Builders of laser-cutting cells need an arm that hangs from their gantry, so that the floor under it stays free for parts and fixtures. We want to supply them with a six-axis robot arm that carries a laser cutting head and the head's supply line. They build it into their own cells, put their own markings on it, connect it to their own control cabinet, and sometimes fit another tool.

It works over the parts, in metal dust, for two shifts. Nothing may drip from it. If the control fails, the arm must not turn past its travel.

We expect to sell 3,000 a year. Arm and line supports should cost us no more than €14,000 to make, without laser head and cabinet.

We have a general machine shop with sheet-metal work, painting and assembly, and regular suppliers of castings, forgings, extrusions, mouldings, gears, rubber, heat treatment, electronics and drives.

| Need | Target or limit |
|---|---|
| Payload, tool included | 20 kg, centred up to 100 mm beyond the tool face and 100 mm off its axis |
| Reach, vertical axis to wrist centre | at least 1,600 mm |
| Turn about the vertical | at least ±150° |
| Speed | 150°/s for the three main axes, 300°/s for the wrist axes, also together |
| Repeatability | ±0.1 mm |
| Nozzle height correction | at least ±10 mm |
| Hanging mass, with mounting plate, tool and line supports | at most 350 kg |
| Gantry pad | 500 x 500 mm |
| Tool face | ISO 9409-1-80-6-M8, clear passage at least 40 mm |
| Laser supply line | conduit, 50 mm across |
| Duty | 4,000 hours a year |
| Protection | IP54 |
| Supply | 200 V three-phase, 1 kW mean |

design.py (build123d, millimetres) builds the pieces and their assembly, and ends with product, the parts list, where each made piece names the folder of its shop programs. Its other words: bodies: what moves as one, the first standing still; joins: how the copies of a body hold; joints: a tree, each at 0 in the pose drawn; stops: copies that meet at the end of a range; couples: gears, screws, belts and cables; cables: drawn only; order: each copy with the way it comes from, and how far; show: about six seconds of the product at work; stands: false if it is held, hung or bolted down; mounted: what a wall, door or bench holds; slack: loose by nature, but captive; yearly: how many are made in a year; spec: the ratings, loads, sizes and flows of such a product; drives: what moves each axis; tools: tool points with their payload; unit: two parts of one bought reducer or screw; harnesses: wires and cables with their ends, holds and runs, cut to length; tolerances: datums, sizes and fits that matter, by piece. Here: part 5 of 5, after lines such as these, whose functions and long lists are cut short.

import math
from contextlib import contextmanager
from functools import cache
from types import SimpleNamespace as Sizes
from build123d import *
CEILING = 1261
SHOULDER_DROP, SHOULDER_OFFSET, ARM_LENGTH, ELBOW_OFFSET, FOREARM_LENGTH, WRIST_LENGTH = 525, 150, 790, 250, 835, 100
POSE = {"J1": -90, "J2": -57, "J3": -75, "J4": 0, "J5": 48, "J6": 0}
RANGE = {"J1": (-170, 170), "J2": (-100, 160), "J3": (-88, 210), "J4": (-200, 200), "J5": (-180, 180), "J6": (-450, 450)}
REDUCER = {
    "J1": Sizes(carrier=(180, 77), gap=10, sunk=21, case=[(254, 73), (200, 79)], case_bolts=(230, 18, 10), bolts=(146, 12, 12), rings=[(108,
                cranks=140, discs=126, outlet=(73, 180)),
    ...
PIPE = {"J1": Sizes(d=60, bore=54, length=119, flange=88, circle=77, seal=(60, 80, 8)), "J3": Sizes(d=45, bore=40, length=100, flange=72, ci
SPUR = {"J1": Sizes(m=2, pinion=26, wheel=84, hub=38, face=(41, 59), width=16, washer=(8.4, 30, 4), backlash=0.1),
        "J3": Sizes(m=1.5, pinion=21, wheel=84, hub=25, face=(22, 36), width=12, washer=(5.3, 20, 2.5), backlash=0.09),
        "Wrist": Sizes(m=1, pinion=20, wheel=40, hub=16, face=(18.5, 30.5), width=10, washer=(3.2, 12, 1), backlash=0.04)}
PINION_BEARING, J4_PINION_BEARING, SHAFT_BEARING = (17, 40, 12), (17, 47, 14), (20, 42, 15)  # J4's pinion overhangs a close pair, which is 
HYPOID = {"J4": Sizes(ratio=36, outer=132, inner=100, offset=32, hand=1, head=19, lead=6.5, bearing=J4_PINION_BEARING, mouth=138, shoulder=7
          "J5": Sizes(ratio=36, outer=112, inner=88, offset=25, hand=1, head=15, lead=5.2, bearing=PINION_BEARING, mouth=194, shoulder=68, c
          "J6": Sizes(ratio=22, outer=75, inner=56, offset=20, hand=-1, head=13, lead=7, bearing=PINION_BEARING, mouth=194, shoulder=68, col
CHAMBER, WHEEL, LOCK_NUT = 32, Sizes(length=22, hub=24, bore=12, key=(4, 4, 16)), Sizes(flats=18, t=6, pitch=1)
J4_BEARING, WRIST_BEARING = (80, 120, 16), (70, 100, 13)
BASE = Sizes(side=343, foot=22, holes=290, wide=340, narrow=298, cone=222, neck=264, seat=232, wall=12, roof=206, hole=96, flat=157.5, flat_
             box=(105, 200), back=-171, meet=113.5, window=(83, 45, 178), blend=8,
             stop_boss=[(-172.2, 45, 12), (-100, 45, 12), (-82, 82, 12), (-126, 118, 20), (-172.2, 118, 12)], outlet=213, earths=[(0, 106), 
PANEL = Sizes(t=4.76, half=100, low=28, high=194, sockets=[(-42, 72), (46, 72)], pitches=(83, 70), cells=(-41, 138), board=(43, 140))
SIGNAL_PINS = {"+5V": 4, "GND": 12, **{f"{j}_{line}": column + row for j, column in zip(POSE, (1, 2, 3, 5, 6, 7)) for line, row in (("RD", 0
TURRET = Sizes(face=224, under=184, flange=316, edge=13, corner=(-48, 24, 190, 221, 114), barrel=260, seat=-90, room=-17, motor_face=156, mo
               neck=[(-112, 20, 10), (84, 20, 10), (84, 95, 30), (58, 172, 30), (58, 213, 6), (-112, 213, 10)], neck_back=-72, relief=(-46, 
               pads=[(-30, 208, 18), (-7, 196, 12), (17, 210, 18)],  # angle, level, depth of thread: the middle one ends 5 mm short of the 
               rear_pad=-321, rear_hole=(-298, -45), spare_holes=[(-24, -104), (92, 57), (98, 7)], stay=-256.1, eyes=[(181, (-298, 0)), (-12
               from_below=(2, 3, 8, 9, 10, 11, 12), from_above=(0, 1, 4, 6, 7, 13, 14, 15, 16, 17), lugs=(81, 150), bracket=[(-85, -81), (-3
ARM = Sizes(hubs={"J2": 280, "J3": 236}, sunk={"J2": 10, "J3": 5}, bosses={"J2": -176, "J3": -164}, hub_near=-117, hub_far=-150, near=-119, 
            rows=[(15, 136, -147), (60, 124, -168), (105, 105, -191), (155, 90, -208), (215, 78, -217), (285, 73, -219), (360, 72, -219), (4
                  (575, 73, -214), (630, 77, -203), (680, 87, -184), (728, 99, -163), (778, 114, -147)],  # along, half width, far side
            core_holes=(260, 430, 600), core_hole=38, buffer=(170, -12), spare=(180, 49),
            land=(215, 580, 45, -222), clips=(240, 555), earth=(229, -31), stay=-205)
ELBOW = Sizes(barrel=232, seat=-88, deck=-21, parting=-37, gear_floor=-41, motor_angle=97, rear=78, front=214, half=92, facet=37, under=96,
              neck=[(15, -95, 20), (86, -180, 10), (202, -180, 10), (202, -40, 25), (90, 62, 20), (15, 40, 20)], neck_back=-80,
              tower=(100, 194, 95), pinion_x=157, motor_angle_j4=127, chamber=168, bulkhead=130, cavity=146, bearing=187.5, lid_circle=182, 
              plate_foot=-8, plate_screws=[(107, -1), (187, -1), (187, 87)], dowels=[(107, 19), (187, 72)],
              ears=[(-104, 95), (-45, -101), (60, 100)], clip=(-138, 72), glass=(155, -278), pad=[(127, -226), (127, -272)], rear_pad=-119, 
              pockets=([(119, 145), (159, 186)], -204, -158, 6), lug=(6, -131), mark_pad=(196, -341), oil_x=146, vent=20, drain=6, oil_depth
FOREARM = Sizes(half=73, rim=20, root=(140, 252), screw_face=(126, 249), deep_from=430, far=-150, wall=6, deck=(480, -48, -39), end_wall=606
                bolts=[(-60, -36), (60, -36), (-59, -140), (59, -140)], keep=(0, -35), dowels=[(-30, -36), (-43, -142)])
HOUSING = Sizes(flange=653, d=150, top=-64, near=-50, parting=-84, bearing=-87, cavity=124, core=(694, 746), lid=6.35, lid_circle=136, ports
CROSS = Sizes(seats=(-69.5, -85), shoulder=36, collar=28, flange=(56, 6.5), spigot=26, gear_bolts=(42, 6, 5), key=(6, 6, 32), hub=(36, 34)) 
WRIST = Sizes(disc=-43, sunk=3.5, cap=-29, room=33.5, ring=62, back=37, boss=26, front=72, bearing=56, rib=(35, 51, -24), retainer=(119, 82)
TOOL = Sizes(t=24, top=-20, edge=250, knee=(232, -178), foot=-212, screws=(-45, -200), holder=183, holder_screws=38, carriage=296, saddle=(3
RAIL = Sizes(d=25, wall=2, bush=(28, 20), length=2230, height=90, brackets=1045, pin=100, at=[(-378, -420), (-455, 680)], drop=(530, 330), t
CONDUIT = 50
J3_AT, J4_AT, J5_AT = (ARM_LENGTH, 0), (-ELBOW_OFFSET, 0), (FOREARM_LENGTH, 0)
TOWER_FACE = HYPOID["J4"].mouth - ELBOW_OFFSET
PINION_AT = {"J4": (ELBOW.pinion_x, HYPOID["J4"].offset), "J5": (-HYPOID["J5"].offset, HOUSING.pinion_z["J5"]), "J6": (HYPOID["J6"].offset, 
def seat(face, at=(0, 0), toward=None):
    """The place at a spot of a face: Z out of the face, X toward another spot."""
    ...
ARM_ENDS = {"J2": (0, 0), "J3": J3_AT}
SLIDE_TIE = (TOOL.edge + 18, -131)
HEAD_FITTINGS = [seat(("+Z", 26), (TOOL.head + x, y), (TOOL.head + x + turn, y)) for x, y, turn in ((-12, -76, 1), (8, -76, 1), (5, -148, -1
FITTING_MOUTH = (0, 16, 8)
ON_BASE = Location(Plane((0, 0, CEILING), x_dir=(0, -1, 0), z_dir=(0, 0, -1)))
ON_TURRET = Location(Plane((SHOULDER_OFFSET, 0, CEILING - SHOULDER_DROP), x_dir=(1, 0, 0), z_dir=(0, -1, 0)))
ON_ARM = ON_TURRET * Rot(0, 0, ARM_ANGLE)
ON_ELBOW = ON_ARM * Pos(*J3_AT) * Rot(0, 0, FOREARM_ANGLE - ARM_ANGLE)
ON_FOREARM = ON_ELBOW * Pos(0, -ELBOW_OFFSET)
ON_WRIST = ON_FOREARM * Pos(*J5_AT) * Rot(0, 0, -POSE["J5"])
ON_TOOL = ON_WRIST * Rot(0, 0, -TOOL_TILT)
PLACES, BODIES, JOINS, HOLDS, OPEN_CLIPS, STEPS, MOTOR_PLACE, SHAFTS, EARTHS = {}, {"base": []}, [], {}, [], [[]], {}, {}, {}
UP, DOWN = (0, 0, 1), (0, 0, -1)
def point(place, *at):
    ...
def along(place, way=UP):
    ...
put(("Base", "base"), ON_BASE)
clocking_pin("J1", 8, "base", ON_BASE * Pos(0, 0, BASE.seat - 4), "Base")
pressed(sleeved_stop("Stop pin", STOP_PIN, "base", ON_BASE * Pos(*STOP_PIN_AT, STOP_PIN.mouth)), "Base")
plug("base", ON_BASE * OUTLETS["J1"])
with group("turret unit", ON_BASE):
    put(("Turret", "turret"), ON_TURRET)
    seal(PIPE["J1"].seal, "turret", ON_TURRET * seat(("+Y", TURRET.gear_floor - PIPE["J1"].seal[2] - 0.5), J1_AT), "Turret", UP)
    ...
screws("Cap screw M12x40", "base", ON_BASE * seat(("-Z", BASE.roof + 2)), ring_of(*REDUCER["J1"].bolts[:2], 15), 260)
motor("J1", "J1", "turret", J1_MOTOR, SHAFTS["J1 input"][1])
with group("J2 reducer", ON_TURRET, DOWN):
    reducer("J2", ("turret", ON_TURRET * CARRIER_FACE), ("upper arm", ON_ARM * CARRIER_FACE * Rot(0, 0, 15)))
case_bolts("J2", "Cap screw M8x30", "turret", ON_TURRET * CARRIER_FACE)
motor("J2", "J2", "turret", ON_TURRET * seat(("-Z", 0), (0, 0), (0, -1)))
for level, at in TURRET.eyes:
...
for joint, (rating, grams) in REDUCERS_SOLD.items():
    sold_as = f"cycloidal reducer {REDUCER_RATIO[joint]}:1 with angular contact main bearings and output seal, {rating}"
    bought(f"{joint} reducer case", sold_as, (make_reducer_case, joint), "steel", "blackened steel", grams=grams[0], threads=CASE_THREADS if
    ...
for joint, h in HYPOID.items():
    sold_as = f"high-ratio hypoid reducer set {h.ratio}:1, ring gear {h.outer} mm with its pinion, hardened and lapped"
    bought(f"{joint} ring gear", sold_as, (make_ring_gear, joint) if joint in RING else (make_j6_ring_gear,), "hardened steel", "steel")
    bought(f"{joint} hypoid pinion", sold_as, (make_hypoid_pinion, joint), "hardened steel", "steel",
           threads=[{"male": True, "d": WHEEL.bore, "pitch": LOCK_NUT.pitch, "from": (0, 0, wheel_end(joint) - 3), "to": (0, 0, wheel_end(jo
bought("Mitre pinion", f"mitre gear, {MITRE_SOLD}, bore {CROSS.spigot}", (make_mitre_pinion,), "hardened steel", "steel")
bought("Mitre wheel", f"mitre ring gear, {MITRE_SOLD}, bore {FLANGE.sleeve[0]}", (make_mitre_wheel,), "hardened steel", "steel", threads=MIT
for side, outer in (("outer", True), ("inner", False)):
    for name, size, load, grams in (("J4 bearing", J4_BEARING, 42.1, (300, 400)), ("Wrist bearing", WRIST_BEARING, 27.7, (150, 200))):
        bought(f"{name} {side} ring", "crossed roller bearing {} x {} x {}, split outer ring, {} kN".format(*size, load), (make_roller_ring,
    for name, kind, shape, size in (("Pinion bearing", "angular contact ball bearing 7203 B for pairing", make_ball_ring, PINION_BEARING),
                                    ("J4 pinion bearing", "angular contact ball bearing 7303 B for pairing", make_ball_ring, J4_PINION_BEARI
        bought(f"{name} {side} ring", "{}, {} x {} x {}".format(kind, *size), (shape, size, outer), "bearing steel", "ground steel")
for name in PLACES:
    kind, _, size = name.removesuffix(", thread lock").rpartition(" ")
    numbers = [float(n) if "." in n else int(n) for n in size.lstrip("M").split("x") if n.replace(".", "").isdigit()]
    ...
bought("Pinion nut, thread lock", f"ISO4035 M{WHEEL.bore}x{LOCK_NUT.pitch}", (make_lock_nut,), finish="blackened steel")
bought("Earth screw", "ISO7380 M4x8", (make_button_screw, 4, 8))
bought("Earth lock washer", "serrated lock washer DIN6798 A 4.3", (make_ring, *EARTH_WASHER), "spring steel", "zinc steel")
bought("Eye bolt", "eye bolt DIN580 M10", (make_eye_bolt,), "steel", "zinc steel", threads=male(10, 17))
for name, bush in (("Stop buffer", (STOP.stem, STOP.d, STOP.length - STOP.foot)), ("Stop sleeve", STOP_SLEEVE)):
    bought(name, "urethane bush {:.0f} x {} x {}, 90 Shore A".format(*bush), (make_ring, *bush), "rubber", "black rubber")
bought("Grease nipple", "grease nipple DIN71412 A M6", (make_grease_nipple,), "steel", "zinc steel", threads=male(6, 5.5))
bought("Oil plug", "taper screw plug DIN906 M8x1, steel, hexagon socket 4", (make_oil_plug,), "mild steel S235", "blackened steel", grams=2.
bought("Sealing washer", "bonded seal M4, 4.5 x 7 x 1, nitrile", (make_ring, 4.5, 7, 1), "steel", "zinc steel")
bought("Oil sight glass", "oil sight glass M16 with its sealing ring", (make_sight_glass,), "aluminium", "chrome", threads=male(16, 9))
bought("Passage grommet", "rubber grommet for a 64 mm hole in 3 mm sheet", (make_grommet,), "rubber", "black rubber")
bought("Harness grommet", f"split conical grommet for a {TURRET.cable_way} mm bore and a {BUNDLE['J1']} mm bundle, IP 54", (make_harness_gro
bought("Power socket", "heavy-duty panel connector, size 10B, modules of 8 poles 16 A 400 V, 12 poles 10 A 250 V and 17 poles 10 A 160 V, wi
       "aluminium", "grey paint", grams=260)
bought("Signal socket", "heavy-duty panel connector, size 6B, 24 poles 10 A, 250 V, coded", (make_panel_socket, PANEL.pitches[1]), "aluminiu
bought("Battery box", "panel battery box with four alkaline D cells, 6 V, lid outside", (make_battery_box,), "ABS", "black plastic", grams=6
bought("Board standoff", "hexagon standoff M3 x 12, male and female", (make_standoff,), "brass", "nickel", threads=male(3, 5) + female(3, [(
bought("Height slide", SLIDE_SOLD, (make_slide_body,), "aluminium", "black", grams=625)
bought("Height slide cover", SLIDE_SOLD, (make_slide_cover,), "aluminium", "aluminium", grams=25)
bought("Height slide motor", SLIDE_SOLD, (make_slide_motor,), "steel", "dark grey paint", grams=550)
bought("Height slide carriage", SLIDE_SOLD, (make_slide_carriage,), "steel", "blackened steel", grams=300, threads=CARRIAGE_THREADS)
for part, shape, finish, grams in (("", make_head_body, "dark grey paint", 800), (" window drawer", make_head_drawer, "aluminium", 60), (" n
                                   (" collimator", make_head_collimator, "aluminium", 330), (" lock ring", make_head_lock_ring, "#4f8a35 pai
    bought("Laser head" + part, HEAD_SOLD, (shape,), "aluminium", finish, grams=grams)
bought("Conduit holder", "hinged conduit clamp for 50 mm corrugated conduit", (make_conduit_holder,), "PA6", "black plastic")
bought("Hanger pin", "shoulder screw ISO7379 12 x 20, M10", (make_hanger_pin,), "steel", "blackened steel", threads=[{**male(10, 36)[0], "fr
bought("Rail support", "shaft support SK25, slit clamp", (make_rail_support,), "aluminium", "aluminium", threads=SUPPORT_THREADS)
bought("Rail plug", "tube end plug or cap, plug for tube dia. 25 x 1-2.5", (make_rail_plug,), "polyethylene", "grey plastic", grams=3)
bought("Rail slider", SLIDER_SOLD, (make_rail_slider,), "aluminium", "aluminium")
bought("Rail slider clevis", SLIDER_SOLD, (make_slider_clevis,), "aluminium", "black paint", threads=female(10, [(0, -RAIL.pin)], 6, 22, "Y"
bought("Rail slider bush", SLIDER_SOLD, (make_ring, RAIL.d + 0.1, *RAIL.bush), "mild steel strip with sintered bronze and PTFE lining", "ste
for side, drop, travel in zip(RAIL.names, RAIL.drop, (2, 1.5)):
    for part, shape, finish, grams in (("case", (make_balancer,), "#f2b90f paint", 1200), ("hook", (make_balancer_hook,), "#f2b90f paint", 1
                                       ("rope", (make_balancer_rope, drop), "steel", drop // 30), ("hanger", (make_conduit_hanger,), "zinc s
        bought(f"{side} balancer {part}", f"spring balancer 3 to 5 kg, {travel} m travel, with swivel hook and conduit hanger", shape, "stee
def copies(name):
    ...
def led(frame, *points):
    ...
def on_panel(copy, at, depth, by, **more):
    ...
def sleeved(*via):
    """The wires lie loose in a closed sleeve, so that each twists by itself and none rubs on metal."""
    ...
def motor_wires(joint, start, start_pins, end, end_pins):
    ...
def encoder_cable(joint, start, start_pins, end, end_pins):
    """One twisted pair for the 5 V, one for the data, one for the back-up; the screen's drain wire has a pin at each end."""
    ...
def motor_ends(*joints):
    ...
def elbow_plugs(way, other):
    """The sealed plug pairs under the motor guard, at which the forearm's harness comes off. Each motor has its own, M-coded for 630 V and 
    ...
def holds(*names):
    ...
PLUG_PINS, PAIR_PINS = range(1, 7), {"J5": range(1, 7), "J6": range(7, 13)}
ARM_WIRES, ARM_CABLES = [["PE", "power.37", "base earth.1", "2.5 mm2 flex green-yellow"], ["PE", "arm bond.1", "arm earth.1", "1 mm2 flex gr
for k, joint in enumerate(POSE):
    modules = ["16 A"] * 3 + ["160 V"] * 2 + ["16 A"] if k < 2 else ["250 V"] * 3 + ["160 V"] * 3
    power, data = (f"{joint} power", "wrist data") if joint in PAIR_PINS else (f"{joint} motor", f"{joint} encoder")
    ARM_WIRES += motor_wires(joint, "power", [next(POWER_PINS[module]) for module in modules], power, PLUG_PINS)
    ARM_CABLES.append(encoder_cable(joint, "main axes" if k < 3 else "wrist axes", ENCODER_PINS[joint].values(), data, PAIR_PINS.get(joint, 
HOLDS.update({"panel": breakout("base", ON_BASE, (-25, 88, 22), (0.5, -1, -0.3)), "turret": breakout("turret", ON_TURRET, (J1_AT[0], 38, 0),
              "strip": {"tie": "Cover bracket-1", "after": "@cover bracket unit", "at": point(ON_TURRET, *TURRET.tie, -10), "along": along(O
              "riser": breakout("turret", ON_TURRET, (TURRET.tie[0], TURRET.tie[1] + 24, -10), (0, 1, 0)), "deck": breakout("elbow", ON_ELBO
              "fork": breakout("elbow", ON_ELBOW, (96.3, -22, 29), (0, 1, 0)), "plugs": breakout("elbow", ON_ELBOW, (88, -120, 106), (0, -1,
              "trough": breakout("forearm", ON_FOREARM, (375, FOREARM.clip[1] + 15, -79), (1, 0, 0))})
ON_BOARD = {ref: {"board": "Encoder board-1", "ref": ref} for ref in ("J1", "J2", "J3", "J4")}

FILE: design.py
SIGNAL_CORES = [[net, str(pin), str(pin), *{"+5V": ("red", 0.9), "GND": ("black", 0.9), "SCREEN": ("grey", 0)}.get(net, ("blue" if "X" in net else "white", 0.02))] for net, pin in SIGNAL_PINS.items()]
HARNESSES = [
    {"name": "Signal lead", "after": "Cap screw M3x8-4", "runs": [["signal", 125, "inlet"]],
     "ends": {"signal": on_panel("Connector plate-1", PANEL.sockets[1], 16, "heavy-duty", drawn="Signal socket-1", amps=10, fitted_in_place=True, keyed="housing size"), "inlet": ON_BOARD["J1"]},
     "cables": [{"kind": "7x2x0.14 screened cable", "d": 5.4, "from": "signal", "to": "inlet", "cores": SIGNAL_CORES}]},
    {"name": "Battery lead", "after": "Cap screw M3x8-4", "runs": [{"via": ["cells", 130, "back-up"], "cover": "twisted"}],
     "ends": {"cells": on_panel("Battery box-1", (PANEL.cells[0] + 20, PANEL.cells[1]), 66, "lead"), "back-up": ON_BOARD["J4"]},
     "wires": [["BAT", "cells.1", "back-up.1", "AWG24 red", 0.01], ["GND", "cells.2", "back-up.2", "AWG24 black", 0.01]]},
    {"name": "Earth lead", "after": "Earth lock washer-4", "runs": [["frame", 70, "earth"]],
     "ends": {"frame": on_panel("Power socket-1", (PANEL.sockets[0][0] + 27, PANEL.sockets[0][1]), 16, "ferrule"), "earth": EARTHS["plate earth"]},
     "wires": [["PE", "frame.1", "earth.1", "2.5 mm2 green-yellow"]]},
    # The power socket's modules are crimped on the bench, and snap into its frame while the connector panel is held off
    {"name": "Arm", "after": HOLDS["floor"]["by"], "wires": ARM_WIRES, "cables": ARM_CABLES, "holds": holds("panel", "base", "pipe", "turret", "strip", "riser", "loop", "shoulder", "arm", "hub", "elbow", "deck", "guard", "fork"),
     "ends": {"power": on_panel("Connector plate-1", PANEL.sockets[0], 16, "heavy-duty", drawn="Power socket-1", amps=16, fitted_in_place=True, keyed="housing size"), "main axes": ON_BOARD["J2"], "wrist axes": ON_BOARD["J3"],
              **{name: EARTHS[name] for name in ("base earth", "arm bond", "arm earth")},
              **motor_ends("J1", "J2", "J3", "J4"), **elbow_plugs(1, "Forearm")},
     "runs": [
         ["power", 200, "panel"], ["main axes", 215, "panel"], ["wrist axes", 200, "panel"], ["base earth", 70, "panel"], ["arm bond", 80, "panel"], sleeved("panel", 120, *led(ON_BASE, (-5, 40, 13)), "base"),
         sleeved("base", 418, *led(ON_BASE, (0, 0, 290)), "pipe"), sleeved("pipe", 22, "turret"),
         sleeved("turret", 175, *led(ON_TURRET, (-135, -5, 14), (-100, -12, 45)), "J2 motor"), ["turret", 205, *led(ON_TURRET, (-135, -15, 14), (-90, -30, 50)), "J2 encoder"],
         sleeved("turret", 150, *led(ON_TURRET, (-190, -8, -12)), "strip"), sleeved("strip", 24, "riser"),
         sleeved("riser", 150, *led(ON_TURRET, (-200, 118, 4)), "J1 motor"), ["riser", 145, *led(ON_TURRET, (-208, 105, 8)), "J1 encoder"],
         sleeved("riser", 150, *led(ON_TURRET, (-248, 150, -40)), "loop"),
         sleeved("loop", 740, *led(ON_TURRET, (-295, 165, -200), (-225, 145, -320), (-85, 85, -345), (-45, -5, -290), (-125, -80, -240)), "shoulder"),
         sleeved("shoulder", 317, "arm"), ["shoulder", 75, *led(ON_ARM, (266, -20, -232)), "arm earth"],
         sleeved("arm", 310, *led(ON_ARM, (660, 0, -285), (745, 0, -342)), "hub"), sleeved("hub", 360, *led(ON_ARM, (*J3_AT, -80)), "elbow"), sleeved("elbow", 21, "deck"),
         sleeved("deck", 150, *led(ON_ELBOW, (-28, -12, 115), (-60, -18, 78)), "J3 motor"), ["deck", 135, *led(ON_ELBOW, (-22, -5, 120), (-56, 5, 102)), "J3 encoder"],
         sleeved("deck", 270, *led(ON_ELBOW, (-6, -30, 124), (-2, -66, 92), (40, -84, 50), (82, -84, 34)), "guard"), sleeved("guard", 22, "fork"),
         sleeved("fork", 135, *led(ON_ELBOW, (95, 16, 8), (114, 29, -4)), "J4 motor"), ["fork", 155, *led(ON_ELBOW, (98, 9, 10), (132, 19, -6)), "J4 encoder"],
         sleeved("fork", 145, *led(ON_ELBOW, (88, 25, 45), (88, 48, 86)), "J5 power"), sleeved("fork", 150, *led(ON_ELBOW, (96, 28, 45), (106, 55, 86)), "J6 power"),
         ["fork", 155, *led(ON_ELBOW, (76, 25, 45), (68, 50, 85)), "wrist data"]]},
    {"name": "Forearm", "after": HOLDS["floor"]["by"], "ends": {**elbow_plugs(-1, "Arm"), **motor_ends(*PAIR_PINS)}, "holds": holds("plugs", "tower", "forearm", "floor", "trough"),
     "wires": [wire for j in PAIR_PINS for wire in motor_wires(j, f"{j} power", PLUG_PINS, f"{j} motor", PLUG_PINS)],
     "cables": [encoder_cable(j, "wrist data", pins, f"{j} encoder", PLUG_PINS) for j, pins in PAIR_PINS.items()],
     "runs": [
         sleeved("J5 power", 55, "plugs"), sleeved("J6 power", 75, "plugs"), ["wrist data", 72, "plugs"], sleeved("plugs", 37, "tower"),
         sleeved("tower", 570, *led(ON_FOREARM, (92, 50, 42), (108, 14, 12), (160, 0, 0), (300, 0, -4), (420, -4, -14)), "forearm"),
         sleeved("forearm", 445, *led(ON_FOREARM, (582, 20, -29), (540, 54, -29), (360, 54, -14), (308, 42, -48)), "floor"), sleeved("floor", 25, "trough"),
         sleeved("trough", 125, "J5 motor"), ["trough", 115, "J5 encoder"], sleeved("trough", 95, "J6 motor"), ["trough", 98, "J6 encoder"]]},
]
HOLDER_EYE = HOLDER_PLACE * Pos(0, 0, CONDUIT / 2 + 8)

HARNESSES.append({
    "name": "Height slide lead",
    "ends": {"slide": {"on": "Height slide motor-1", "by": "lead", "at": point(ON_TOOL, TOOL.edge + 20, 30, -20), "out": along(ON_TOOL, DOWN)},
             "conduit": {"by": "open", "body": "flange", "at": point(HOLDER_EYE, 20, 0, 0), "out": along(ON_TOOL, DOWN)}},
    "runs": [["slide", 170, *led(ON_TOOL, (TOOL.edge - 13, 22, -70)), "conduit"]],
    "cables": [{"kind": "screened hybrid servo cable", "d": 5, "from": "slide", "to": "conduit", "amps": 1}]})  # phases, earth, brake and encoder; it goes on in the conduit


def on_fitting(k, by):
    place = ON_TOOL * HEAD_FITTINGS[k - 1]
    return {"on": f"Laser head fitting-{k}", "by": by, "at": point(place, *FITTING_MOUTH), "out": along(place, (0, 1, 0))}


# The head's two hoses go on in the wrapped tail, and its sensor's lead in the conduit
for k, (name, colour, side) in enumerate((("Water hose", "green", -1), ("Gas hose", "white", 1)), 1):
    HARNESSES.append({
        "name": name,
        "ends": {"head": on_fitting(k, "fitting"), "tail": {"by": "open", "body": "head", "at": point(ON_TOOL, TOOL.head + side * 13, 130, 9), "out": along(ON_TOOL, (side * 0.4, -1, 0.1))}},
        "runs": [["head", 205, *led(ON_TOOL, (TOOL.head + side * 29, 55, 20)), "tail"]],
        "cables": [{"kind": f"{colour} PU hose 6x4", "d": 6, "from": "head", "to": "tail"}]})
HARNESSES.append({
    "name": "Height sensor lead",
    "ends": {"head": on_fitting(3, "lead"), "conduit": {"by": "open", "body": "flange", "at": point(HOLDER_EYE, 15, -21, -15), "out": along(ON_TOOL, (0.5, -0.5, 0.7))}},
    "holds": {"slide": {"tie": "Height slide cover-1", "at": point(ON_TOOL, *SLIDE_TIE, 26.5), "along": along(ON_TOOL, (1, 0, 0))}},
    "runs": [["head", 160, *led(ON_TOOL, (362, -186, 38), (325, -150, 34)), "slide", 175, *led(ON_TOOL, (225, -95, 34), (222, -45, 42)), "conduit"]],
    "cables": [{"kind": "white coax", "d": 2.8, "from": "head", "to": "conduit"}]})
HARNESSES.append({
    "name": "Head earth lead", "after": "Earth lock washer-5", "ends": {name: EARTHS[name] for name in ("bracket earth", "head earth")},
    "runs": [["bracket earth", 135, *led(ON_TOOL, (TOOL.edge + 25, -40, -30)), "head earth"]],
    "wires": [["PE", "bracket earth.1", "head earth.1", "1 mm2 flex green-yellow"]]})

if __name__ == "__main__":
    assembly = Compound(children=[
        *copies("Base"),  # Base
        *copies("Diamond pin 8x14"),  # Diamond pin 8x14
        *copies("Stop pin"),  # Stop pin
        *copies("Stop sleeve"),  # Stop sleeve
        *copies("Oil plug"),  # Oil plug
        *copies("Turret"),  # Turret
        *copies("Lip seal 60x80x8"),  # Lip seal 60x80x8
        *copies("J1 reducer case"),  # J1 reducer case
        *copies("J1 reducer carrier"),  # J1 reducer carrier
        *copies("J1 reducer input"),  # J1 reducer input
        *copies("O-ring 108x3"),  # O-ring 108x3
        *copies("O-ring 204x2.5"),  # O-ring 204x2.5
        *copies("O-ring 8x1.5"),  # O-ring 8x1.5
        *copies("J1 centre gear"),  # J1 centre gear
        *copies("Cap screw M5x20"),  # Cap screw M5x20
        *copies("Cap screw M10x60"),  # Cap screw M10x60
        *copies("Cap screw M10x45"),  # Cap screw M10x45
        *copies("O-ring 66x1.5"),  # O-ring 66x1.5
        *copies("J1 cable pipe"),  # J1 cable pipe
        *copies("Cap screw M4x12"),  # Cap screw M4x12
        *copies("Stop dog"),  # Stop dog
        *copies("Cap screw M8x70, thread lock"),  # Cap screw M8x70, thread lock
        *copies("Cap screw M12x40"),  # Cap screw M12x40
        *copies("J1 motor stator"),  # J1 motor stator
        *copies("J1 motor brake"),  # J1 motor brake
        *copies("J1 motor encoder"),  # J1 motor encoder
        *copies("J1 motor rotor"),  # J1 motor rotor
        *copies("O-ring 114x2.5"),  # O-ring 114x2.5
        *copies("Key 8x7x32"),  # Key 8x7x32
        *copies("J1 pinion"),  # J1 pinion
        *copies("End washer M8"),  # End washer M8
        *copies("Cap screw M8x20, thread lock"),  # Cap screw M8x20, thread lock
        *copies("Cap screw M8x25"),  # Cap screw M8x25
        *copies("J2 reducer case"),  # J2 reducer case
        *copies("J2 reducer carrier"),  # J2 reducer carrier
        *copies("O-ring 85x3"),  # O-ring 85x3
        *copies("O-ring 205x2.5"),  # O-ring 205x2.5
        *copies("Cap screw M8x30"),  # Cap screw M8x30
        *copies("J2 motor stator"),  # J2 motor stator
        *copies("J2 motor brake"),  # J2 motor brake
        *copies("J2 motor encoder"),  # J2 motor encoder
        *copies("J2 motor rotor"),  # J2 motor rotor
        *copies("J2 input gear"),  # J2 input gear
        *copies("Cap screw M8x20"),  # Cap screw M8x20
        *copies("Eye bolt"),  # Eye bolt
        *copies("Grease nipple"),  # Grease nipple
        *copies("Upper arm"),  # Upper arm
        *copies("Stop post"),  # Stop post
        *copies("Stop buffer"),  # Stop buffer
        *copies("Cap screw M10x45, thread lock"),  # Cap screw M10x45, thread lock
        *copies("Washer M12"),  # Washer M12
        *copies("Cap screw M12x65"),  # Cap screw M12x65
        *copies("Elbow housing"),  # Elbow housing
        *copies("Elbow stop"),  # Elbow stop
        *copies("Washer M8"),  # Washer M8
        *copies("Cap screw M8x30, thread lock"),  # Cap screw M8x30, thread lock
        *copies("Lip seal 90x110x8"),  # Lip seal 90x110x8
        *copies("J4 bearing outer ring"),  # J4 bearing outer ring
        *copies("J4 bearing inner ring"),  # J4 bearing inner ring
        *copies("J4 retainer"),  # J4 retainer
        *copies("Cap screw M5x20, thread lock"),  # Cap screw M5x20, thread lock
        *copies("J4 spindle"),  # J4 spindle
        *copies("Diamond pin 5x14"),  # Diamond pin 5x14
        *copies("Shim 80x96"),  # Shim 80x96
        *copies("J4 ring gear"),  # J4 ring gear
        *copies("Spring pin 5x20"),  # Spring pin 5x20
        *copies("Cap screw M5x16, thread lock"),  # Cap screw M5x16, thread lock
        *copies("Lip seal 24x32x4"),  # Lip seal 24x32x4
        *copies("J4 hypoid pinion"),  # J4 hypoid pinion
        *copies("J4 pinion bearing outer ring"),  # J4 pinion bearing outer ring
        *copies("J4 pinion bearing inner ring"),  # J4 pinion bearing inner ring
        *copies("Pinion bearing outer ring"),  # Pinion bearing outer ring
        *copies("Pinion bearing inner ring"),  # Pinion bearing inner ring
        *copies("Key 4x4x16"),  # Key 4x4x16
        *copies("J4 bearing cap"),  # J4 bearing cap
        *copies("Cap screw M6x20, thread lock"),  # Cap screw M6x20, thread lock
        *copies("Wrist wheel"),  # Wrist wheel
        *copies("Pinion nut, thread lock"),  # Pinion nut, thread lock
        *copies("O-ring 146x1.5"),  # O-ring 146x1.5
        *copies("J4 bulkhead"),  # J4 bulkhead
        *copies("Dowel 5x14"),  # Dowel 5x14
        *copies("J4 motor plate"),  # J4 motor plate
        *copies("Cap screw M6x20"),  # Cap screw M6x20
        *copies("Wrist motor stator"),  # Wrist motor stator
        *copies("Wrist motor brake"),  # Wrist motor brake
        *copies("Wrist motor encoder"),  # Wrist motor encoder
        *copies("Wrist motor rotor"),  # Wrist motor rotor
        *copies("O-ring 52x1.5"),  # O-ring 52x1.5
        *copies("Key 3x3x16"),  # Key 3x3x16
        *copies("Wrist pinion"),  # Wrist pinion
        *copies("End washer M3"),  # End washer M3
        *copies("Cap screw M3x8, thread lock"),  # Cap screw M3x8, thread lock
        *copies("Oil sight glass"),  # Oil sight glass
        *copies("Button screw M6x8"),  # Button screw M6x8
        *copies("Lip seal 45x62x8"),  # Lip seal 45x62x8
        *copies("J3 reducer case"),  # J3 reducer case
        *copies("J3 reducer carrier"),  # J3 reducer carrier
        *copies("J3 reducer input"),  # J3 reducer input
        *copies("O-ring 88x3"),  # O-ring 88x3
        *copies("O-ring 180x2.5"),  # O-ring 180x2.5
        *copies("J3 centre gear"),  # J3 centre gear
        *copies("Cap screw M4x16"),  # Cap screw M4x16
        *copies("O-ring 49x1.5"),  # O-ring 49x1.5
        *copies("J3 cable pipe"),  # J3 cable pipe
        *copies("J3 motor stator"),  # J3 motor stator
        *copies("J3 motor brake"),  # J3 motor brake
        *copies("J3 motor encoder"),  # J3 motor encoder
        *copies("J3 motor rotor"),  # J3 motor rotor
        *copies("O-ring 82x2"),  # O-ring 82x2
        *copies("Key 5x5x20"),  # Key 5x5x20
        *copies("J3 pinion"),  # J3 pinion
        *copies("End washer M5"),  # End washer M5
        *copies("Cap screw M5x12, thread lock"),  # Cap screw M5x12, thread lock
        *copies("Washer M10"),  # Washer M10
        *copies("Cap screw M10x55"),  # Cap screw M10x55
        *copies("Forearm"),  # Forearm
        *copies("Cap screw M8x35, thread lock"),  # Cap screw M8x35, thread lock
        *copies("Wrist housing"),  # Wrist housing
        *copies("Lip seal 75x90x8"),  # Lip seal 75x90x8
        *copies("Wrist bearing outer ring"),  # Wrist bearing outer ring
        *copies("Wrist bearing inner ring"),  # Wrist bearing inner ring
        *copies("J5 retainer"),  # J5 retainer
        *copies("Cap screw M4x16, thread lock"),  # Cap screw M4x16, thread lock
        *copies("J5 hub"),  # J5 hub
        *copies("Cross shaft bearing outer ring"),  # Cross shaft bearing outer ring
        *copies("Cross shaft bearing inner ring"),  # Cross shaft bearing inner ring
        *copies("J6 cross shaft"),  # J6 cross shaft
        *copies("Mitre pinion"),  # Mitre pinion
        *copies("Spring pin 5x12"),  # Spring pin 5x12
        *copies("Shim 20x28"),  # Shim 20x28
        *copies("Cross shaft spacer"),  # Cross shaft spacer
        *copies("Shim 70x82"),  # Shim 70x82
        *copies("J5 ring gear"),  # J5 ring gear
        *copies("Key 6x6x32"),  # Key 6x6x32
        *copies("J6 ring gear"),  # J6 ring gear
        *copies("J5 hypoid pinion"),  # J5 hypoid pinion
        *copies("Shim 28x40"),  # Shim 28x40
        *copies("Long spacer"),  # Long spacer
        *copies("Shim 17x24"),  # Shim 17x24
        *copies("Outer spacer"),  # Outer spacer
        *copies("J6 hypoid pinion"),  # J6 hypoid pinion
        *copies("Wrist bearing cap"),  # Wrist bearing cap
        *copies("Wrist gasket"),  # Wrist gasket
        *copies("Wrist lid"),  # Wrist lid
        *copies("Dowel 5x24"),  # Dowel 5x24
        *copies("Diamond pin 5x24"),  # Diamond pin 5x24
        *copies("Wrist motor plate"),  # Wrist motor plate
        *copies("Cap screw M8x40, thread lock"),  # Cap screw M8x40, thread lock
        *copies("Wrist body"),  # Wrist body
        *copies("Lip seal 55x63x5"),  # Lip seal 55x63x5
        *copies("O-ring 94x1.5"),  # O-ring 94x1.5
        *copies("O-ring 100x1.5"),  # O-ring 100x1.5
        *copies("J6 retainer"),  # J6 retainer
        *copies("Tool flange"),  # Tool flange
        *copies("Spring pin 4x16"),  # Spring pin 4x16
        *copies("Mitre wheel"),  # Mitre wheel
        *copies("Sealing washer"),  # Sealing washer
        *copies("Cap screw M4x45, thread lock"),  # Cap screw M4x45, thread lock
        *copies("Button screw M4x8"),  # Button screw M4x8
        *copies("Cap screw M6x16, thread lock"),  # Cap screw M6x16, thread lock
        *copies("Harness grommet"),  # Harness grommet
        *copies("Clip stay"),  # Clip stay
        *copies("Clinch nut M6"),  # Clinch nut M6
        *copies("Button screw M5x12, thread lock"),  # Button screw M5x12, thread lock
        *copies("Harness clip 22"),  # Harness clip 22
        *copies("Harness clip liner 22"),  # Harness clip liner 22
        *copies("Harness clip 18"),  # Harness clip 18
        *copies("Harness clip liner 18"),  # Harness clip liner 18
        *copies("Clip bracket"),  # Clip bracket
        *copies("Harness clip 15"),  # Harness clip 15
        *copies("Harness clip liner 15"),  # Harness clip liner 15
        *copies("Harness clip 13"),  # Harness clip 13
        *copies("Harness clip liner 13"),  # Harness clip liner 13
        *copies("Cap screw M6x12, thread lock"),  # Cap screw M6x12, thread lock
        *copies("Earth lock washer"),  # Earth lock washer
        *copies("Earth screw"),  # Earth screw
        *copies("Connector plate"),  # Connector plate
        *copies("Panel gasket"),  # Panel gasket
        *copies("Power socket"),  # Power socket
        *copies("Signal socket"),  # Signal socket
        *copies("Battery box"),  # Battery box
        *copies("Board standoff"),  # Board standoff
        *copies("Encoder board"),  # Encoder board
        *copies("Cap screw M3x8"),  # Cap screw M3x8
        *copies("Button screw M5x12"),  # Button screw M5x12
        *copies("Gearbox lid"),  # Gearbox lid
        *copies("Passage grommet"),  # Passage grommet
        *copies("Cover bracket"),  # Cover bracket
        *copies("Clinch nut M5"),  # Clinch nut M5
        *copies("Cap screw M8x16, thread lock"),  # Cap screw M8x16, thread lock
        *copies("Turret cover"),  # Turret cover
        *copies("Button screw M5x8"),  # Button screw M5x8
        *copies("Cable cover"),  # Cable cover
        *copies("Elbow cover"),  # Elbow cover
        *copies("Motor guard"),  # Motor guard
        *copies("Side plate"),  # Side plate
        *copies("Forearm cover"),  # Forearm cover
        *copies("Gantry plate"),  # Gantry plate
        *copies("Washer M16"),  # Washer M16
        *copies("Cap screw M16x45, thread lock"),  # Cap screw M16x45, thread lock
        *copies("Tool adapter"),  # Tool adapter
        *copies("Tool bracket"),  # Tool bracket
        *copies("Height slide"),  # Height slide
        *copies("Height slide cover"),  # Height slide cover
        *copies("Height slide motor"),  # Height slide motor
        *copies("Height slide carriage"),  # Height slide carriage
        *copies("Head saddle"),  # Head saddle
        *copies("Cap screw M5x16"),  # Cap screw M5x16
        *copies("Laser head"),  # Laser head
        *copies("Laser head window drawer"),  # Laser head window drawer
        *copies("Laser head nozzle"),  # Laser head nozzle
        *copies("Laser head collimator"),  # Laser head collimator
        *copies("Laser head lock ring"),  # Laser head lock ring
        *copies("Laser head fitting"),  # Laser head fitting
        *copies("Conduit holder"),  # Conduit holder
        *copies("Rail support"),  # Rail support
        *copies("Rail"),  # Rail
        *copies("Rail slider"),  # Rail slider
        *copies("Rail slider bush"),  # Rail slider bush
        *copies("Rail slider clevis"),  # Rail slider clevis
        *copies("Cap screw M6x35"),  # Cap screw M6x35
        *copies("Rail plug"),  # Rail plug
        *copies("Front balancer hook"),  # Front balancer hook
        *copies("Front balancer hanger"),  # Front balancer hanger
        *copies("Front balancer case"),  # Front balancer case
        *copies("Front balancer lid"),  # Front balancer lid
        *copies("Front balancer rope"),  # Front balancer rope
        *copies("Hanger pin"),  # Hanger pin
        *copies("Rear balancer hook"),  # Rear balancer hook
        *copies("Rear balancer hanger"),  # Rear balancer hanger
        *copies("Rear balancer case"),  # Rear balancer case
        *copies("Rear balancer lid"),  # Rear balancer lid
        *copies("Rear balancer rope"),  # Rear balancer rope
    ])

# ---------------------------------------------------------------- product
LINKS = ["base", "turret", "upper arm", "elbow", "forearm", "wrist", "flange"]
AXES = {"J1": ON_BASE, "J2": ON_TURRET, "J3": ON_ELBOW * seat(("-Z", 0)), "J4": J4_FORWARD * Pos(0, 0, ELBOW.bearing), "J5": ON_WRIST * seat(("-Z", 0)), "J6": J6_AXIS * Pos(0, 0, WRIST.bearing)}
STOPS = {"J1": ((-171.1, 171.1), "Stop sleeve-1", "Stop dog-1"), "J2": ((-102.3, 161.3), "Stop buffer-1", "Turret-1"), "J3": ((-89.4, 211.7), "Stop sleeve-2", "Upper arm-1")}
# A point on each seat of a reducer or bearing, and on each journal. The crossed roller bearings take no interference, and are clamped from the side.
SEATS = {"Base": [(0, REDUCER["J1"].carrier[0] / 2, BASE.seat - 2)],
         "Turret": [(0, REDUCER["J2"].case[1][0] / 2, TURRET.seat + 5), (-SHOULDER_OFFSET, TURRET.face - 3, -REDUCER["J1"].case[1][0] / 2)],
         "Upper arm": [(x, REDUCER[j].carrier[0] / 2, ARM.hub_near - 3) for j, (x, _) in ARM_ENDS.items()],
         "Elbow housing": [(0, -REDUCER["J3"].case[1][0] / 2, ELBOW.seat + 5), (ELBOW.bearing + 8, -ELBOW_OFFSET, J4_BEARING[1] / 2),
                           (ELBOW.pinion_x + J4_PINION_BEARING[1] / 2, TOWER_FACE - CHAMBER - 6, HYPOID["J4"].offset)],
         "Wrist housing": [(FOREARM_LENGTH, WRIST_BEARING[1] / 2, HOUSING.bearing + 6), *[(FOREARM.joint + CHAMBER + 6, PINION_AT[j][0], z - PINION_BEARING[1] / 2) for j, z in HOUSING.pinion_z.items()]],
         "Wrist body": [(WRIST.bearing + 6, 0, WRIST_BEARING[1] / 2)],
         "J5 hub": [(SHAFT_BEARING[1] / 2, 0, z + way * 6) for z, way in zip(CROSS.seats, (1, -1))]}
JOURNALS = {"J4 spindle": [(J4_BEARING[0] / 2, 0, ELBOW.bearing + 8)], "J5 hub": [(WRIST_BEARING[0] / 2, 0, HOUSING.bearing + 6)],
            "Tool flange": [(WRIST_BEARING[0] / 2, 0, WRIST.bearing + 6)], "J6 cross shaft": [(SHAFT_BEARING[0] / 2, 0, CROSS.seats[0])]}
# Rated: the motor's torque through the gearing, less its loss. Peak: what the amplifier allows the gearing.
RATINGS = {"J1": (750, 2400, 195), "J2": (1200, 3000, 175), "J3": (480, 1220, 180), "J4": (70, 200, 360), "J5": (70, 200, 360), "J6": (40, 60, 550)}


def motor_part(joint, part):
    return f"{MOTOR_PLACE[joint][0]} {part}-{MOTOR_PLACE[joint][2]}"


def spur_stage(joint, wheel_joint, wheel):
    s = SPUR[MOTOR_PLACE[joint][0]]
    return {"follows": f"{joint} rotor", "drive": wheel_joint, "ratio": s.wheel / s.pinion, "between": [motor_part(joint, "pinion"), wheel]}


def overhead(x, y, drop):
    return (x, y, CEILING - drop)


product = {
    "name": "Ceiling-mounted six-axis robot arm with laser head",
    "yearly": 3000,
    "pieces": PIECES,
    "bodies": BODIES,
    "joins": JOINS,
    "joints": [
        # Within these ranges the controller keeps out the poses in which the wrist or the tool would meet another link
        *[{"name": j, "type": "hinge", "on": LINKS[k], "moves": LINKS[k + 1], "at": point(axis), "axis": along(axis), "range": [end - POSE[j] for end in RANGE[j]]} for k, (j, axis) in enumerate(AXES.items())],
        *[{"name": name, "type": "hinge", "on": body, "moves": name, "at": point(axis), "axis": along(axis)} for name, (body, axis) in SHAFTS.items()],
        {"name": "nozzle height", "type": "slide", "on": "flange", "moves": "head", "at": point(SADDLE_PLACE), "axis": along(ON_TOOL, (0, 1, 0)), "range": [-TOOL.stroke, TOOL.stroke]},
        *[{"name": f"slider {k}", "type": "slide", "on": "base", "moves": f"slider {k}", "at": overhead(x, y, -RAIL.height), "axis": (1, 0, 0), "range": [side * (RAIL.brackets - 46) - x for side in (-1, 1)]}
          for k, (x, y) in enumerate(RAIL.at, 1)],
        *[{"name": f"balancer {k}", "type": "hinge", "on": f"slider {k}", "moves": f"balancer {k}", "at": overhead(x, y, RAIL.pin - RAIL.height), "axis": (0, 1, 0), "slack": True}
          for k, (x, y) in enumerate(RAIL.at, 1)],
    ],
    "stops": [{"joint": j, "at": round(end - POSE[j], 1), "between": between} for j, (ends, *between) in STOPS.items() for end in ends],

    "couples": [
        *[{"follows": f"{j} input", "drive": j, "ratio": way * REDUCER_RATIO[j], "between": [f"{j} reducer input-1", f"{j} reducer carrier-1"], "unit": True} for j, way in (("J1", -1), ("J3", 1))],
        {"follows": "J2 rotor", "drive": "J2", "ratio": -REDUCER_RATIO["J2"], "between": ["J2 input gear-1", "J2 reducer carrier-1"], "unit": True},
        *[spur_stage(j, f"{j} input", f"{j} centre gear-1") for j in PIPE],
        {"follows": "J6 cross shaft", "drive": "J6", "ratio": 1, "between": ["Mitre pinion-1", "Mitre wheel-1"]},
        *[{"follows": f"{j} pinion", "drive": "J6 cross shaft" if j == "J6" else j, "ratio": h.ratio if j == "J5" else -h.ratio, "between": [f"{j} hypoid pinion-1", f"{j} ring gear-1"], "unit": True} for j, h in HYPOID.items()],
        *[spur_stage(j, f"{j} pinion", f"Wrist wheel-{k}") for k, j in enumerate(HYPOID, 1)],
    ],
    "drives": [
        *[{"joint": j, "by": [motor_part(j, "motor stator"), motor_part(j, "motor rotor")], "rated": rated, "peak": peak, "speed": speed, "brake": True, **({"with": "J5"} if j == "J6" else {})}
          for j, (rated, peak, speed) in RATINGS.items()],
        {"joint": "nozzle height", "by": ["Height slide motor-1", "Height slide carriage-1"], "rated": 330, "peak": 900, "speed": 250, "brake": True},
    ],
    "tools": [{"on": "Tool flange-1", "at": point(ADAPTER_PLACE), "payload_kg": 20}],  # bracket, slide and head are part of these 20 kg
    "harnesses": HARNESSES,
    # The cabinet holds the six-axis amplifier and the two-channel stop circuit, which takes the power off the drives and the brakes.
    # 200 V three-phase, one amplifier channel to each motor, by the power socket: J1 and J2 11 A, J3 5 A, J4 to J6 2.7 A; three times that for seconds.
    # 90 V DC from the cabinet's brake outputs, by the power socket: 0.4 A to each large brake, 0.1 A to each wrist brake.
    # 5 V, 0.9 A from the amplifier, by the signal socket and the encoder board, to the six encoders; each answers on its own twisted pair.
    # The encoder cables' screens meet on the board, which is earthed by two of its standoffs, and go on to the cabinet on a pin of the signal socket.
    # 6 V from the four cells, under 1 mA, through the board's fuse and diode to the encoders' turn counters.
    # Earth, from the two terminals of the power socket's frame: 2.5 mm2 to the connector plate and 2.5 mm2 to the base. A wire bonds the upper arm to the base, another the head to its bracket, and each motor's earth its link.
    # The laser head and its height slide belong to the laser's cabinet; their fibre, hoses and leads are not drawn inside the conduit and its wrapped tail
    "cables": [
        {"d": CONDUIT, "finish": "black plastic", "through": [
            ["base", overhead(40, 620, 0), DOWN], ["base", overhead(45, 620, 640), DOWN], ["base", overhead(-20, 660, 740), (-1, 0.3, 0)], ["base", overhead(-230, 790, 450), (-0.6, 0.2, 0.8)],
            *HANGERS[::-1], ["slider 1", overhead(-368, -545, 760), (0.1, 0.1, -1)],
            ["forearm", overhead(95, -330, 1225), (1, 0.35, 0)], ["flange", point(ON_TOOL, 105, -80, 150), (0.6, 0.15, 0.8)], ["flange", point(HOLDER_EYE, 0, -20, 0), (0, 1, 0)], ["flange", point(HOLDER_EYE, 0, 25, 0), (0, 1, 0)]]},
        {"d": 34, "finish": "#e4e4e8 plastic", "through": [
            ["flange", point(HOLDER_EYE, 0, 25, 0), (0, 1, 0)], ["flange", point(ON_TOOL, 128, 120, -130), (0, 0, 1)], ["flange", point(ON_TOOL, 275, 318, -50), (1, -0.4, 0)], ["head", point(ON_TOOL, TOOL.head, 131, 0), DOWN]]},
    ],
    "tolerances": {piece: {"features": [{"at": at, "size": fit} for fit, faces in (("H7", SEATS), ("h6", JOURNALS)) for at in faces.get(piece, [])]} for piece in {**SEATS, **JOURNALS}},
    "order": STEPS[0],
    "show": [
        {"move": {"J2": 22, "J3": 22, "J5": 0}, "seconds": 1.2},
        {"move": {"J1": 24, "J2": 26, "J3": 34, "J4": 30, "J5": -14, "J6": -45}, "seconds": 1.2},
        {"move": {"nozzle height": -TOOL.stroke}, "seconds": 0.4},
        {"move": {"J1": -24, "J2": 34, "J3": 32, "J4": -30, "J5": 18, "J6": 45}, "seconds": 2},
        {"move": {"nozzle height": TOOL.stroke}, "seconds": 0.4},
        {"move": {**dict.fromkeys(AXES, 0), "nozzle height": 0}, "seconds": 1.3},
    ],
    "stands": False,
    "mounted": ["Gantry plate-1", *[f"Rail support-{k}" for k in range(1, 5)]],
    # IP 54: gear rooms, motors and all their plugs are sealed, and a gasket and a grommet shut the base round the board; the covers are only guards
    # 250 kg for the arm; the gantry plate, the tool and the rails are estimated at 48 kg
    "spec": {"grams": 298000, "volts": 200, "watts": 1000, "ip": 54},
}
